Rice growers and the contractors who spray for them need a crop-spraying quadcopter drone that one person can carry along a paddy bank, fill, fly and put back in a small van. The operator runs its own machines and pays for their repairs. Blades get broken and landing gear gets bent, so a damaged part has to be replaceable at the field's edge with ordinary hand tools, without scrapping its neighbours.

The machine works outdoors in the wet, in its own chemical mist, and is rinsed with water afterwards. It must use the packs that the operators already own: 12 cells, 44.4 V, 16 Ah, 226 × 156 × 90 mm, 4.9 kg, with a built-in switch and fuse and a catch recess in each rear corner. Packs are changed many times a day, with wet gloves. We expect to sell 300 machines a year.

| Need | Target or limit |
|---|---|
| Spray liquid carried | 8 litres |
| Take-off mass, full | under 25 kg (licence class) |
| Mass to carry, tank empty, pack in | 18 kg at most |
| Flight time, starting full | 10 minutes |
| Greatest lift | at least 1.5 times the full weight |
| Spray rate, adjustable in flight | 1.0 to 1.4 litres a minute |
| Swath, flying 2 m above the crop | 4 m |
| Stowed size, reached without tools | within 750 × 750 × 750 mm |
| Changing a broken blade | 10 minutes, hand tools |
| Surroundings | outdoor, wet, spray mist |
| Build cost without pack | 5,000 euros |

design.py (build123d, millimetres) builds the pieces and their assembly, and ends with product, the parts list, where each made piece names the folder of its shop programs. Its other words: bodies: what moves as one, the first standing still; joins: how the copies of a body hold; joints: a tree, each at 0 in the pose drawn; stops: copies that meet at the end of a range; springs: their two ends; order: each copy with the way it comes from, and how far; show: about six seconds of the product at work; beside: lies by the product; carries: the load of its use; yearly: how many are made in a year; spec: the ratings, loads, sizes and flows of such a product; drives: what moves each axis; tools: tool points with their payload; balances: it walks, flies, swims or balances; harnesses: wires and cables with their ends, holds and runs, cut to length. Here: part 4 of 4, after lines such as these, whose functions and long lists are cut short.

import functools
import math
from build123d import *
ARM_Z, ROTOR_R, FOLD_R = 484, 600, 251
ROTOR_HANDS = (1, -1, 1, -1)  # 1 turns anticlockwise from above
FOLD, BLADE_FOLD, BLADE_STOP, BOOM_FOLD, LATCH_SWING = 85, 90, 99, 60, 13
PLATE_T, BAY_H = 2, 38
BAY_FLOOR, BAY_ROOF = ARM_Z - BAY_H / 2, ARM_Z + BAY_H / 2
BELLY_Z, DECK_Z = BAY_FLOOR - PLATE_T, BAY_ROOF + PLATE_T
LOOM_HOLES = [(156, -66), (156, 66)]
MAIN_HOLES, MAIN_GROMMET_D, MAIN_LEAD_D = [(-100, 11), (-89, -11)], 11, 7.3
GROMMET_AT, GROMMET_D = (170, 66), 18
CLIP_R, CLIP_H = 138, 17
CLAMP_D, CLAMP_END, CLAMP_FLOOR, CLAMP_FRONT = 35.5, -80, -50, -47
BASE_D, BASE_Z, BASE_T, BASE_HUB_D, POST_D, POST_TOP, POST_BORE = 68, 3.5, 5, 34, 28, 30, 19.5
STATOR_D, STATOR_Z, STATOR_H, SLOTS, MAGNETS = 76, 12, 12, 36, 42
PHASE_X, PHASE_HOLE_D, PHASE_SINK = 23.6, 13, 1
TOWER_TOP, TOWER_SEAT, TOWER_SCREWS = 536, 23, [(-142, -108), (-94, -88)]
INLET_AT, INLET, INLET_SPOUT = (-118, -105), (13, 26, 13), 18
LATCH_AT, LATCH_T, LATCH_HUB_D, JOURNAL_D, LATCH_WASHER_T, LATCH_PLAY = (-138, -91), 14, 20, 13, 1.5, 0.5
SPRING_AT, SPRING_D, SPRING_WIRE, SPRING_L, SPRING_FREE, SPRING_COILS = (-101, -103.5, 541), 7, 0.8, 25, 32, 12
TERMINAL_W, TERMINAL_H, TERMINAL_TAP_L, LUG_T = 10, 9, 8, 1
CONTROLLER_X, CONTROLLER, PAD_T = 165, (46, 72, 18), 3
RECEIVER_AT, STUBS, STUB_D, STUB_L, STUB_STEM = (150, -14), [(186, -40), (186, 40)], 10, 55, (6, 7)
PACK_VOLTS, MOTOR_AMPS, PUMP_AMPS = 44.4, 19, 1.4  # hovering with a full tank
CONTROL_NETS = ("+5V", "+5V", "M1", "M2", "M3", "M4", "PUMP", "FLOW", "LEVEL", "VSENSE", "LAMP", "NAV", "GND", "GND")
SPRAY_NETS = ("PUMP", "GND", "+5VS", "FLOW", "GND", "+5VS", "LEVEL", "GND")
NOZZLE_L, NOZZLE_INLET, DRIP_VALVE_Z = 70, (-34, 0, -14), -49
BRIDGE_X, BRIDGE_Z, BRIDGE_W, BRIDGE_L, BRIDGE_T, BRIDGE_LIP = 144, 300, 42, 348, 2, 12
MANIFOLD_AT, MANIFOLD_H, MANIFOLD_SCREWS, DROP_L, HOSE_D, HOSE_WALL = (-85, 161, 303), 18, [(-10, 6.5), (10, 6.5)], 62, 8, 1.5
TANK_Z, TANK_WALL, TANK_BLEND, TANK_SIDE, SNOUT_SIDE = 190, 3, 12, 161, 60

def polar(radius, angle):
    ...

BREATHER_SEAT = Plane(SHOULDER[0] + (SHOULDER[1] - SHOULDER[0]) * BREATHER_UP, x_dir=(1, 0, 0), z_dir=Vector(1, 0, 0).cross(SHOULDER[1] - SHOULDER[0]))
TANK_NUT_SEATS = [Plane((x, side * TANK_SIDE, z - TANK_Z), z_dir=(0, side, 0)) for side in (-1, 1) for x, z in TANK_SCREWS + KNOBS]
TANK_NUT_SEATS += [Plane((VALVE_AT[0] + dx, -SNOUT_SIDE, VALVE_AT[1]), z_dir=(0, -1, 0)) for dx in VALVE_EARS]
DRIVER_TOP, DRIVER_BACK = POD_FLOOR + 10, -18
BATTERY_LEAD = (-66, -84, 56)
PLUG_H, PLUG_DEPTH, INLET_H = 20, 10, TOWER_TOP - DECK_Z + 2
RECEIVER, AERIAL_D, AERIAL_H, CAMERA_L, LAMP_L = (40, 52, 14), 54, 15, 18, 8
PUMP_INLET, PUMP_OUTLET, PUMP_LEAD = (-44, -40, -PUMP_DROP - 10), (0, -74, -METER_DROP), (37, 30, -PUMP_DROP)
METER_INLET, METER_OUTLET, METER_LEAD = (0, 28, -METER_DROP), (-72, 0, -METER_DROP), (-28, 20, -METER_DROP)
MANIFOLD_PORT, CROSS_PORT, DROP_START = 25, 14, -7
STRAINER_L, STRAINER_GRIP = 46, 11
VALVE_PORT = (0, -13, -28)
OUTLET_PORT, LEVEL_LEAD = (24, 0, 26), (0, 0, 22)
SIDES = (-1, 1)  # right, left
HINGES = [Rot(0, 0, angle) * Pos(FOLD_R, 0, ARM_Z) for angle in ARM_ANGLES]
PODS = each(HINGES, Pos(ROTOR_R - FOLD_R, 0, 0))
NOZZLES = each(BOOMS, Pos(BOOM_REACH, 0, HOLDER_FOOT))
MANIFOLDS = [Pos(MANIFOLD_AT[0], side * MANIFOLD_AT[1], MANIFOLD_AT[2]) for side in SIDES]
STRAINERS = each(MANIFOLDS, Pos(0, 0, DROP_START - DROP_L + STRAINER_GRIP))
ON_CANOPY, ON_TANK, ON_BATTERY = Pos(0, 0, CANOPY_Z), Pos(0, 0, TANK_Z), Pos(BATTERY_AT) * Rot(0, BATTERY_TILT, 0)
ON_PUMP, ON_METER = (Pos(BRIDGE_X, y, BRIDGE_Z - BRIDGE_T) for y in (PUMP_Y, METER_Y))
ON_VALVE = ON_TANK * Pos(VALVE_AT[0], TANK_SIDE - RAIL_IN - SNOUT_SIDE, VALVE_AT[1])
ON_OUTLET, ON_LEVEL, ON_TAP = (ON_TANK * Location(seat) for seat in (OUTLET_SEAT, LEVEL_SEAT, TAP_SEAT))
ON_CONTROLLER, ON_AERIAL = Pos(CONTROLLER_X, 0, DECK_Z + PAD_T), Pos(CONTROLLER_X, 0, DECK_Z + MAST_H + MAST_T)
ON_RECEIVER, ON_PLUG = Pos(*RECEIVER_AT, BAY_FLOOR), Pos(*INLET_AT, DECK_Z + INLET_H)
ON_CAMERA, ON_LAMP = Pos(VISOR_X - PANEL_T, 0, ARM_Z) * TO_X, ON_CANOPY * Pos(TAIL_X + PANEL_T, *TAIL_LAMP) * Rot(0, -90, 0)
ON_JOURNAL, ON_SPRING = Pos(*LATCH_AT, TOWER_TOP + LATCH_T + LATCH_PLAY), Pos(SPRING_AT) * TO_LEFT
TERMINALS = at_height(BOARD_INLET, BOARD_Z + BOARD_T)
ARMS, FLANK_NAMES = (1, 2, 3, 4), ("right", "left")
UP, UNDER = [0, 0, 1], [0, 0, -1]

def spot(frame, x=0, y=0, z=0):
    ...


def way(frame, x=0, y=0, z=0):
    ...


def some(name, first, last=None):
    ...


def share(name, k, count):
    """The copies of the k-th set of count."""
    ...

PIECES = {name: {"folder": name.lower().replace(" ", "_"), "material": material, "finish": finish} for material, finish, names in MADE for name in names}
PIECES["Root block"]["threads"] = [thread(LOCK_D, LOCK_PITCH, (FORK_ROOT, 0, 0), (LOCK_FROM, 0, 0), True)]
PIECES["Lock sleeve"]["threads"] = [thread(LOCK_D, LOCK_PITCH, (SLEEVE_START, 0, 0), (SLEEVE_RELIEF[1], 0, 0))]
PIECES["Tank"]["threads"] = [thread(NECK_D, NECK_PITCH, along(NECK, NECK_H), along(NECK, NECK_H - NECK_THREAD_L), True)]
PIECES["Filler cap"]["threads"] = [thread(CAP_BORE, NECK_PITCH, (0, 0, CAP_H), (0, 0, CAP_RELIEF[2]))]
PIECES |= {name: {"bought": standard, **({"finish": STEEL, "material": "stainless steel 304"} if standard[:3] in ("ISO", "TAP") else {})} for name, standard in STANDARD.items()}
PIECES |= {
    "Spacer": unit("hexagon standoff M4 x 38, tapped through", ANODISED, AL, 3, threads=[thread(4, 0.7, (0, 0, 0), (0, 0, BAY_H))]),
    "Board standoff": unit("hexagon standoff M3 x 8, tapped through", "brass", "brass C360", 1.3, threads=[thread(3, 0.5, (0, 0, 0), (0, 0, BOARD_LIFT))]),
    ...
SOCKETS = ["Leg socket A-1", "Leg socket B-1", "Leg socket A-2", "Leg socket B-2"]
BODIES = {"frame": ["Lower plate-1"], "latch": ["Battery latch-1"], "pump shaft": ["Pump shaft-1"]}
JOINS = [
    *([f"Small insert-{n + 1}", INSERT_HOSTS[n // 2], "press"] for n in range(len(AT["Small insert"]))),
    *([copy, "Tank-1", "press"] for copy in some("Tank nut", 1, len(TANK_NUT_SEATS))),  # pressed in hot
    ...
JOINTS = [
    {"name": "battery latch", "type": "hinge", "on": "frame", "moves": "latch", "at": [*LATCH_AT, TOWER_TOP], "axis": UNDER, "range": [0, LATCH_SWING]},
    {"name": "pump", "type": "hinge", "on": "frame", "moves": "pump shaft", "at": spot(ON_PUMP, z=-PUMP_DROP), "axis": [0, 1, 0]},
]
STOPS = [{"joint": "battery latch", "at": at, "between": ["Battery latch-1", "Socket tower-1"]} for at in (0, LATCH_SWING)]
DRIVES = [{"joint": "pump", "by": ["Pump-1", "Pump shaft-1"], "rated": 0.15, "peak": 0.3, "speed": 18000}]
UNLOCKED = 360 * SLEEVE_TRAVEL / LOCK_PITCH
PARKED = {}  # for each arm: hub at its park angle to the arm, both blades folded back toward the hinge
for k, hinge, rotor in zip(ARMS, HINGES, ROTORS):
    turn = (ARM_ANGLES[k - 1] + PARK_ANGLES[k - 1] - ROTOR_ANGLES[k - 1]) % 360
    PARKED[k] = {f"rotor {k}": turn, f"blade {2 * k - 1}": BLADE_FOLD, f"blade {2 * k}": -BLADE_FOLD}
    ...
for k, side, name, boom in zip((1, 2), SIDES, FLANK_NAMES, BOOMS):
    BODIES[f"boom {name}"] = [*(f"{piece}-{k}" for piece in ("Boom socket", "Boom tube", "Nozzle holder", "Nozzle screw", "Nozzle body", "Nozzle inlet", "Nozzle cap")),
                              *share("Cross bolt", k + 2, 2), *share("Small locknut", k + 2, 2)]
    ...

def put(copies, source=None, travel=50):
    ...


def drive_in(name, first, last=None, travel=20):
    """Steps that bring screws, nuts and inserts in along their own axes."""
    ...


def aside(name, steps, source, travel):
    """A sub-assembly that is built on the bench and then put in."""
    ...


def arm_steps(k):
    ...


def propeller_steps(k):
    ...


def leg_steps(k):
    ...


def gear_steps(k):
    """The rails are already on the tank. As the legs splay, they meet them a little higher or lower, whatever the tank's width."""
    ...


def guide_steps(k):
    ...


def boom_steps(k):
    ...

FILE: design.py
FRAME_SCREW = "Frame screw, thread lock"
ORDER = [
    put("Lower plate-1"), put(some("Root block", 1, 4), UP), put(SOCKETS, UNDER), *drive_in("Foot screw", 1, 16),
    put(some("Spacer", 1, 4) + some("Board standoff", 1, 4) + some("Cable clip", 1, 4) + ["Radio receiver-1", "Grommet-1"], UP), *drive_in(FRAME_SCREW, 1, 4), *drive_in("Board screw", 1, 4),
    *aside("board", [put("Distribution board-1"), put(some("Power terminal", 1, 2), UP)], UP, 50), *drive_in("Board screw", 5, 8),
    put(some("Stub aerial", 1, 2), UNDER), put(some("Aerial nut", 1, 2), UP),
    *aside("nose", [put("Nose grille-1"), *drive_in("Small insert", 1, 2), put("Camera-1", [-1, 0, 0])], UP, 70),
    *aside("tail", [put("Tail panel-1"), *drive_in("Small insert", 3, 4), put("Status lamp-1", [1, 0, 0])], UP, 60), *drive_in("Panel screw", 1, 4),
    *(step for k in ARMS for step in arm_steps(k)),
    *aside("deck", [put("Upper plate-1"), put(some("Clinch nut", 1, 4), UNDER), put("Tray gasket-1", UP),
                    put(some("Spacer", 5, 8) + some("Grommet", 2, 3) + some("Lead grommet", 1, 2) + ["Damping pad-1", "Power socket-1"], UP), *drive_in(FRAME_SCREW, 5, 8),
                    put("Flight controller-1", UP), put("Aerial deck-1", UP), *drive_in(FRAME_SCREW, 9, 12), put("Satellite receiver-1", UP), put("Socket tower-1", UP), put("Latch insert-1", UP),
                    *drive_in("Cross bolt", 21, 22, 40), *drive_in("Small locknut", 25, 26), put("Latch spring-1", [0, 1, 0], 15)], UP, 60),
    *drive_in(FRAME_SCREW, 13, 28), *drive_in("Panel screw", 5, 8), put(some("Terminal screw", 1, 2), UP),
    put(some("Gasket limiter", 1, 4) + some("Guide limiter", 1, 4), UP), *aside("tray", [put("Hatch tray-1"), put("Drain spout-1", UP)], UP, 60), *drive_in("Tray screw", 1, 4),
    *aside("handle", [put("Handle grip-1"), *(put(f"Handle bracket-{k}", [0, side, 0]) for k, side in zip((1, 2), SIDES)), *drive_in("Grip screw, thread lock", 1, 2, 30),
                      *(put(f"Handle post-{k}", [0, side, 0]) for k, side in zip((1, 2), SIDES)), *drive_in("Small screw", 9, 14),
                      *guide_steps(1), *guide_steps(2), *drive_in("Small screw", 5, 8)], UP, 60),
    put(some("Guide washer", 1, 4), UP), *drive_in("Foot screw", 17, 20), *leg_steps(1), *leg_steps(2),
    *aside("tank", [put("Tank-1"), *drive_in("Tank nut", 1, len(TANK_NUT_SEATS)), put("Breather-1", list(BREATHER_SEAT.z_dir)),
                    *(put(copy, way(ON_OUTLET, z=1), 35) for copy in ("Tank boss-1", "Sump outlet-1")), *(put(copy, way(ON_LEVEL, z=1), 20) for copy in ("Tank boss-2", "Level sensor-1")),
                    *(put(copy, way(ON_TAP, z=1), 20) for copy in ("Tank boss-3", "Drain tap-1")),
                    put("Bleed valve-1", [0, -1, 0]), *(put(f"Tank rail {name}-1", [0, side, 0]) for name, side in zip(FLANK_NAMES, SIDES)),
                    *drive_in("Tank screw", 1, 10), *drive_in("Rail knob", 1, 4), *drive_in("Knob screw", 1, 4, 45)], UNDER, 170),
    *gear_steps(1), *gear_steps(2),
    *aside("pump", [put("Pump bridge-1"), put(["Pump-1", "Pump shaft-1"], UNDER), put("Flow meter-1", UNDER), *drive_in("Pump screw", 1, 4), *drive_in("Small screw", 15, 16)], UNDER, 60),
    *(put(share("Small locknut", k + 10, 2), [0, -side, 0], 20) for k, side in zip((1, 2), SIDES)), *drive_in("Bridge screw", 1, 4), *boom_steps(1), *boom_steps(2),
    put("Canopy-1", UP, 240), *drive_in("Small screw", 1, 4), *(step for k in ARMS for step in propeller_steps(k)),
    put(["Battery case-1", "Battery cells-1"], way(ON_BATTERY, x=-1), 260),
    put("Battery latch-1", UP, 20) | {"turn": {"at": [*LATCH_AT, TOWER_TOP], "axis": UNDER, "angle": LATCH_SWING}}, put("Latch washer-1", UP, 20), *drive_in(FRAME_SCREW, 29),
    put("Power plug-1", UP, 15), *aside("cap", [put("Filler cap-1"), put("Cap gasket-1", UNDER)], UP, 30),
]


# ---------------------------------------------------------------- wires and hoses
# VBAT  44.4 V from the pack, whose own switch and fuse cut everything; 78 A hovering full, 155 A for seconds at 4,800 rpm.
#       Each speed controller by its arm loom, and from there its motor by three phases. The motors are sensorless and have no brakes.
# VPUMP 44.4 V behind the board's 3 A fuse, 1.4 A: the pump's own controller, by the spray loom.
# +5V   from the board's 2 A converter, 1.4 A: flight controller by the control loom, and through it satellite receiver, radio and camera.
# +5VS  from a converter and fuse of its own, 0.15 A: flow meter and level sensor by the spray loom, status lamp by its lead.
# The stop is on the pilot's transmitter.

XT_PINS = (2, 1)  # plus and minus of XT30, XT60 and XT90 plugs
SUPPLY_PIN, SECOND_PIN, GROUND_PIN, SIGNAL_PIN = 1, 2, 3, 4  # M8 and M12 sockets to IEC 61076-2, with the pin order of IEC 60947-5-2
SENSOR_PINS = (SUPPLY_PIN, SIGNAL_PIN, GROUND_PIN)


def socket(ref):
    return {"board": "Distribution board-1", "ref": ref}


def end(copy, by, frame, at, out, row=None, **more):
    return {"on": copy, "by": by, "at": spot(frame, *at), "out": way(frame, *out), **({"row": way(frame, *row)} if row else {}), **more}


def taped(copy, at, direction):
    return {"by": "tape", "on": copy, "at": at, "along": direction}


def fine_wires(nets, start, stop, first=1, amps=0.1, pins=None):
    colours = {"+5V": "red", "+5VS": "red", "GND": "black"}
    return [[net, f"{start}.{first + n}", f"{stop}.{pins[n] if pins else n + 1}", "AWG26 silicone " + colours.get(net, ("white", "yellow", "blue", "green")[n % 4]), amps if net in colours else 0.01]
            for n, net in enumerate(nets)]


def pair(start, stop, size, amps, plus="VBAT", pins=XT_PINS):
    return [[net, f"{start}.{a}", f"{stop}.{b}", f"{size} silicone {colour}", amps] for net, a, b, colour in zip((plus, "GND"), XT_PINS, pins, ("red", "black"))]


def lead(name, after, a, b, length, wires, via=(), cover=None, **more):
    return {"name": name, "after": after, "ends": {"a": a, "b": b}, "runs": [{"via": ["a", length, *via, "b"], **({"cover": cover} if cover else {})}], "wires": wires, **more}


def hose(name, after, a, b, length, points=(), d=HOSE_D, wall=HOSE_WALL):
    ends = [end(copy, "fitting", *port) for copy, *port in (a, b)]
    return lead(name, after, *ends, length, [], points, cables=[{"kind": f"white PU hose {d}x{d - 2 * wall:g}", "d": d, "colour": "white", "from": "a", "to": "b"}])


FORE, AFT, LEFT, RIGHT = (1, 0, 0), (-1, 0, 0), (0, 1, 0), (0, -1, 0)
PACK_AMPS, PORT_Z = 4 * MOTOR_AMPS + 2, CONTROLLER[2] / 2
LIP = (BRIDGE_X + BRIDGE_W / 2 + 2.5, BRIDGE_Z - BRIDGE_LIP / 2)


def main_lead(name, k, ref, net, colour, lengths):
    """From the power socket through a snug grommet in the deck to a lug on the board's terminal."""
    lug = {**socket(ref), "by": "ring M5", "at": spot(TERMINALS[k - 1], z=TERMINAL_H), "out": list(AFT), "row": UP, "fitted_in_place": True}
    start, (x, y) = end("Power socket-1", "lead", Pos(*INLET_AT, DECK_Z), (8 * k - 12, INLET_SPOUT, INLET[2] / 2), LEFT), MAIN_HOLES[k - 1]
    return lead(name, "@deck", start, lug, lengths[0], [[net, "a.1", "b.1", "AWG6 silicone " + colour, PACK_AMPS]], [(x - 5, y - 20, DECK_Z + 19), "deck", lengths[1]],
                holds={"deck": {"by": f"Lead grommet-{k}", "at": [x, y, DECK_Z - PLATE_T / 2], "along": UNDER}})


def aerial_lead(k, length):
    port = end("Radio receiver-1", "U.FL", ON_RECEIVER, (12, 18 * SIDES[k - 1], RECEIVER[2]), UP, exit=list(FORE), keyed="either aerial may go on either socket")
    stem = end(f"Stub aerial-{k}", "lead", Pos(*STUBS[k - 1], BELLY_Z), (0, 0, STUB_STEM[1]), UP)
    return lead(f"Aerial lead {k}", "Aerial nut-1", stem, port, length, [], cables=[{"kind": "coax", "d": 1.13, "from": "a", "to": "b"}])


HARNESSES = [
    aerial_lead(1, 40), aerial_lead(2, 65),
    lead("Battery lead", "Power plug-1", end("Battery case-1", "lead", ON_BATTERY, BATTERY_LEAD, UP, FORE, pitch=8),
         end("Power socket-1", "XT90", ON_PLUG, (0, 0, PLUG_H), UP, LEFT, drawn="Power plug-1", amps=110, mm2=14), 125, pair("a", "b", "AWG6", PACK_AMPS), [(-92, -97, 614)], "braid"),
    main_lead("Main lead", 1, "J1", "VBAT", "red", (120, 59)), main_lead("Main return", 2, "J6", "GND", "black", (100, 47)),
    lead("Control loom", "@deck", socket("J2"), end("Flight controller-1", "JST GH 14", ON_CONTROLLER, (-8, -CONTROLLER[1] / 2, PORT_Z), RIGHT, FORE), 107,
         fine_wires(CONTROL_NETS, "a", "b", amps=0.7), [(42, -17, 495), "bay", 108, (*LOOM_HOLES[0], BAY_ROOF)], "braid", holds={"bay": taped("Lower plate-1", (105, -46, BAY_FLOOR + 3), (0.9, -0.4, 0))}),
    lead("Radio lead", "@deck", end("Radio receiver-1", "lead", ON_RECEIVER, (0, RECEIVER[1] / 2, 9), LEFT, FORE, pitch=1.3),
         end("Flight controller-1", "JST GH 5", ON_CONTROLLER, (-8, CONTROLLER[1] / 2, PORT_Z), LEFT, FORE), 105,
         fine_wires(("+5V", "LINK_TX", "LINK_RX", "SBUS", "GND"), "a", "b", amps=0.7), [(*LOOM_HOLES[1], BAY_ROOF)]),
    lead("Camera lead", "@nose", end("Camera-1", "lead", ON_CAMERA, (0, 0, -CAMERA_L), UNDER, LEFT, pitch=1.3),
         end("Radio receiver-1", "JST GH 3", ON_RECEIVER, (RECEIVER[0] / 2, 0, 9), FORE, LEFT), 38, fine_wires(("+5V", "VIDEO", "GND"), "a", "b", amps=0.2), cover="twisted"),
    lead("Satellite lead", "Satellite receiver-1", end("Satellite receiver-1", "lead", ON_AERIAL, (AERIAL_D / 2, 0, 4), FORE, LEFT, pitch=1.3),
         end("Flight controller-1", "JST GH 4", ON_CONTROLLER, (CONTROLLER[0] / 2, 0, PORT_Z), FORE, LEFT), 60, fine_wires(("+5V", "CAN_H", "CAN_L", "GND"), "a", "b"), [(208, 0, 533)], "twisted"),
    lead("Lamp lead", "@tail", {**socket("J5"), "keyed": "too short to reach an arm's socket"}, end("Status lamp-1", "lead", ON_LAMP, (0, 0, -LAMP_L), UNDER, LEFT, pitch=1.3), 66,
         fine_wires(("+5VS", "LAMP", "GND"), "a", "b")),
    {"name": "Spray loom", "after": "@board",  # it goes in while the bay is open, and its tail hangs below until the pump is on
     "ends": {"power": socket("J3"), "signal": socket("J4"), "pump": end("Pump-1", "M12 4", ON_PUMP, PUMP_LEAD, FORE, exit=UP, after="@pump"),
              "meter": end("Flow meter-1", "M8 3", ON_METER, METER_LEAD, LEFT, after="@pump"), "level": end("Level sensor-1", "M8 4", ON_LEVEL, LEVEL_LEAD, UP, after="@pump")},
     "holds": {"bay": taped("Lower plate-1", (118, 34, BAY_FLOOR + 3), (0.8, 0.6, 0)), "fork": {"at": [174, 70, 350], "along": UNDER},
               "bridge": {"tie": "Pump bridge-1", "at": [LIP[0], 36, LIP[1]], "along": RIGHT, "after": "@pump"}},
     "runs": [["power", 62, "bay"], ["signal", 78, "bay"], {"via": ["bay", 195, [156, 60, 480], [*GROMMET_AT, BELLY_Z], "fork"], "cover": "braid"},
              {"via": ["fork", 112, "pump"], "cover": "sleeve"}, {"via": ["fork", 75, "bridge"], "cover": "sleeve"},
              {"via": ["bridge", 138, "meter"], "cover": "sleeve"}, {"via": ["bridge", 162, [168, 4, 262], [136, 0, 205], "level"], "cover": "sleeve"}],
     "wires": [*pair("power", "pump", "AWG20", PUMP_AMPS, "VPUMP", (SUPPLY_PIN, GROUND_PIN)), *fine_wires(SPRAY_NETS[:2], "signal", "pump", amps=0.01, pins=(SIGNAL_PIN, SECOND_PIN)),
               *fine_wires(SPRAY_NETS[2:5], "signal", "meter", 3, pins=SENSOR_PINS), *fine_wires(SPRAY_NETS[5:], "signal", "level", 6, pins=SENSOR_PINS)]},
    hose("Suction hose", "@pump", ("Sump outlet-1", ON_OUTLET, OUTLET_PORT, FORE), ("Pump-1", ON_PUMP, PUMP_INLET, AFT), 210, [(-42, 62, 208), (5, 76, 222)], 12, 2),
    hose("Pressure hose", "Flow meter-1", ("Pump-1", ON_PUMP, PUMP_OUTLET, RIGHT), ("Flow meter-1", ON_METER, METER_INLET, LEFT), 107),
    hose("Feed hose", "Line strainer-1", ("Flow meter-1", ON_METER, METER_OUTLET, AFT), ("Manifold right-1", MANIFOLDS[0], (MANIFOLD_PORT, 0, 0), FORE), 145),
    hose("Bleed hose", "Line strainer-1", ("Bleed valve-1", ON_VALVE, VALVE_PORT, UNDER), ("Manifold right-1", MANIFOLDS[0], (-MANIFOLD_PORT, 0, 0), AFT), 150, [(-168, -120, 298)]),
    hose("Cross hose", "Line strainer-2", ("Manifold right-1", MANIFOLDS[0], (0, CROSS_PORT, 0), LEFT), ("Manifold left-1", MANIFOLDS[1], (0, -CROSS_PORT, 0), RIGHT), 315, [(-92, 0, 268)]),
]
for k, side in zip((1, 2), SIDES):
    HARNESSES.append(hose(f"Nozzle hose {k}", f"Line strainer-{k}", (f"Line strainer-{k}", STRAINERS[k - 1], (0, 0, -STRAINER_L), UNDER),
                          (f"Nozzle inlet-{k}", NOZZLES[k - 1], NOZZLE_INLET, AFT), 436, [(-78, side * 215, 177), (4, side * 440, 309)]))
for k, hinge, pod in zip(ARMS, HINGES, PODS):
    driver, keyed = f"Speed controller-{k}", {"keyed": "each loom reaches only the sockets of its own corner"}
    leads = {pin: spot(pod, DRIVER_BACK, y, z) for pin, (y, z) in zip("12345", ((-2.6, -11), (2.6, -11), (-1.3, -7.5), (0, -7.5), (1.3, -7.5)))}
    HARNESSES += [
        {"name": f"Arm loom {k}", "after": f"@pod {k}",
         "ends": {"power": socket(f"J1{k}") | keyed, "signal": socket(f"J2{k}") | keyed, "driver": end(driver, "lead", pod, (DRIVER_BACK, 0, -10), AFT, LEFT, pins=leads)},
         "holds": {"clip": {"by": f"Cable clip-{k}", "at": spot(hinge, CLIP_R - FOLD_R, 0, CLIP_H - BAY_H / 2), "along": way(hinge, x=1)}},
         "runs": [["power", 67, "clip"], {"via": ["signal", 85, "clip"], "cover": "twisted"}, {"via": ["clip", 460, spot(hinge), spot(pod, CLAMP_END, 0, -4), "driver"], "cover": "braid"}],
         "wires": [*pair("power", "driver", "AWG12", MOTOR_AMPS),
                   *([net, f"signal.{n}", f"driver.{n + 2}", "AWG26 silicone " + colour, 0.01] for n, net, colour in ((1, f"M{k}", "white"), (2, "GND", "black"), (3, "NAV", "yellow")))]},
        lead(f"Phases {k}", driver, end(f"Motor stator-{k}", "lead", pod, (PHASE_X, 0, STATOR_Z), UNDER, FORE, pitch=3.7), end(driver, "solder", pod, (10, -12.5, DRIVER_TOP + 1.9), AFT, RIGHT, pitch=4), 108,
             [[f"{phase}{k}", f"a.{n}", f"b.{n}", "AWG14 silicone " + colour, 24] for n, phase, colour in ((1, "U", "yellow"), (2, "V", "blue"), (3, "W", "orange"))],
             [spot(pod, PHASE_X, 2, BASE_Z), *(spot(pod, *polar(18, angle), -1.5) for angle in (60, 110, 170, 230))], "sleeve"),
    ]
SPIN = 1800
FLYING = {f"rotor {k}": PARKED[k][f"rotor {k}"] + hand * SPIN for k, hand in zip(ARMS, ROTOR_HANDS)}
STOWED = {joint: value for k in ARMS for joint, value in PARKED[k].items() if joint not in FLYING} | {f"lock {k}": UNLOCKED for k in ARMS}
FOLDED = {f"fold {k}": FOLD for k in ARMS} | {f"boom {name}": BOOM_FOLD for name in FLANK_NAMES}

product = {
    "name": "Crop-spraying quadcopter drone, 8 litres",
    "yearly": 300,
    "pieces": PIECES,
    "bodies": BODIES,
    "joins": JOINS,
    "joints": JOINTS,
    "stops": STOPS,
    "springs": [{"copy": "Latch spring-1", "from": ["frame", spot(ON_SPRING)], "to": ["latch", spot(ON_SPRING, z=SPRING_L)]}],
    "drives": DRIVES,
    "tools": [{"on": "Tank-1", "at": [0, 0, TANK_Z], "payload_kg": 8}],
    "balances": True,
    "beside": ["Filler cap-1", "Cap gasket-1"],
    "harnesses": HARNESSES,
    "order": ORDER,
    "carries": [{"on": ["Tank-1"], "newtons": 80}],
    "show": [
        {"move": {**FLYING, "pump": SPIN}, "seconds": 3, "steady": True},
        {"move": STOWED, "seconds": 0.8},
        {"move": FOLDED, "seconds": 1},
        {"move": dict.fromkeys(FOLDED, 0), "seconds": 1},
        {"move": dict.fromkeys(STOWED, 0), "seconds": 0.8},
    ],
    "spec": {"grams": 15000, "volts": 44.4, "watts": 3450, "run_hours": 0.17, "rpm": 3700, "use": "outdoor, wet"},
}
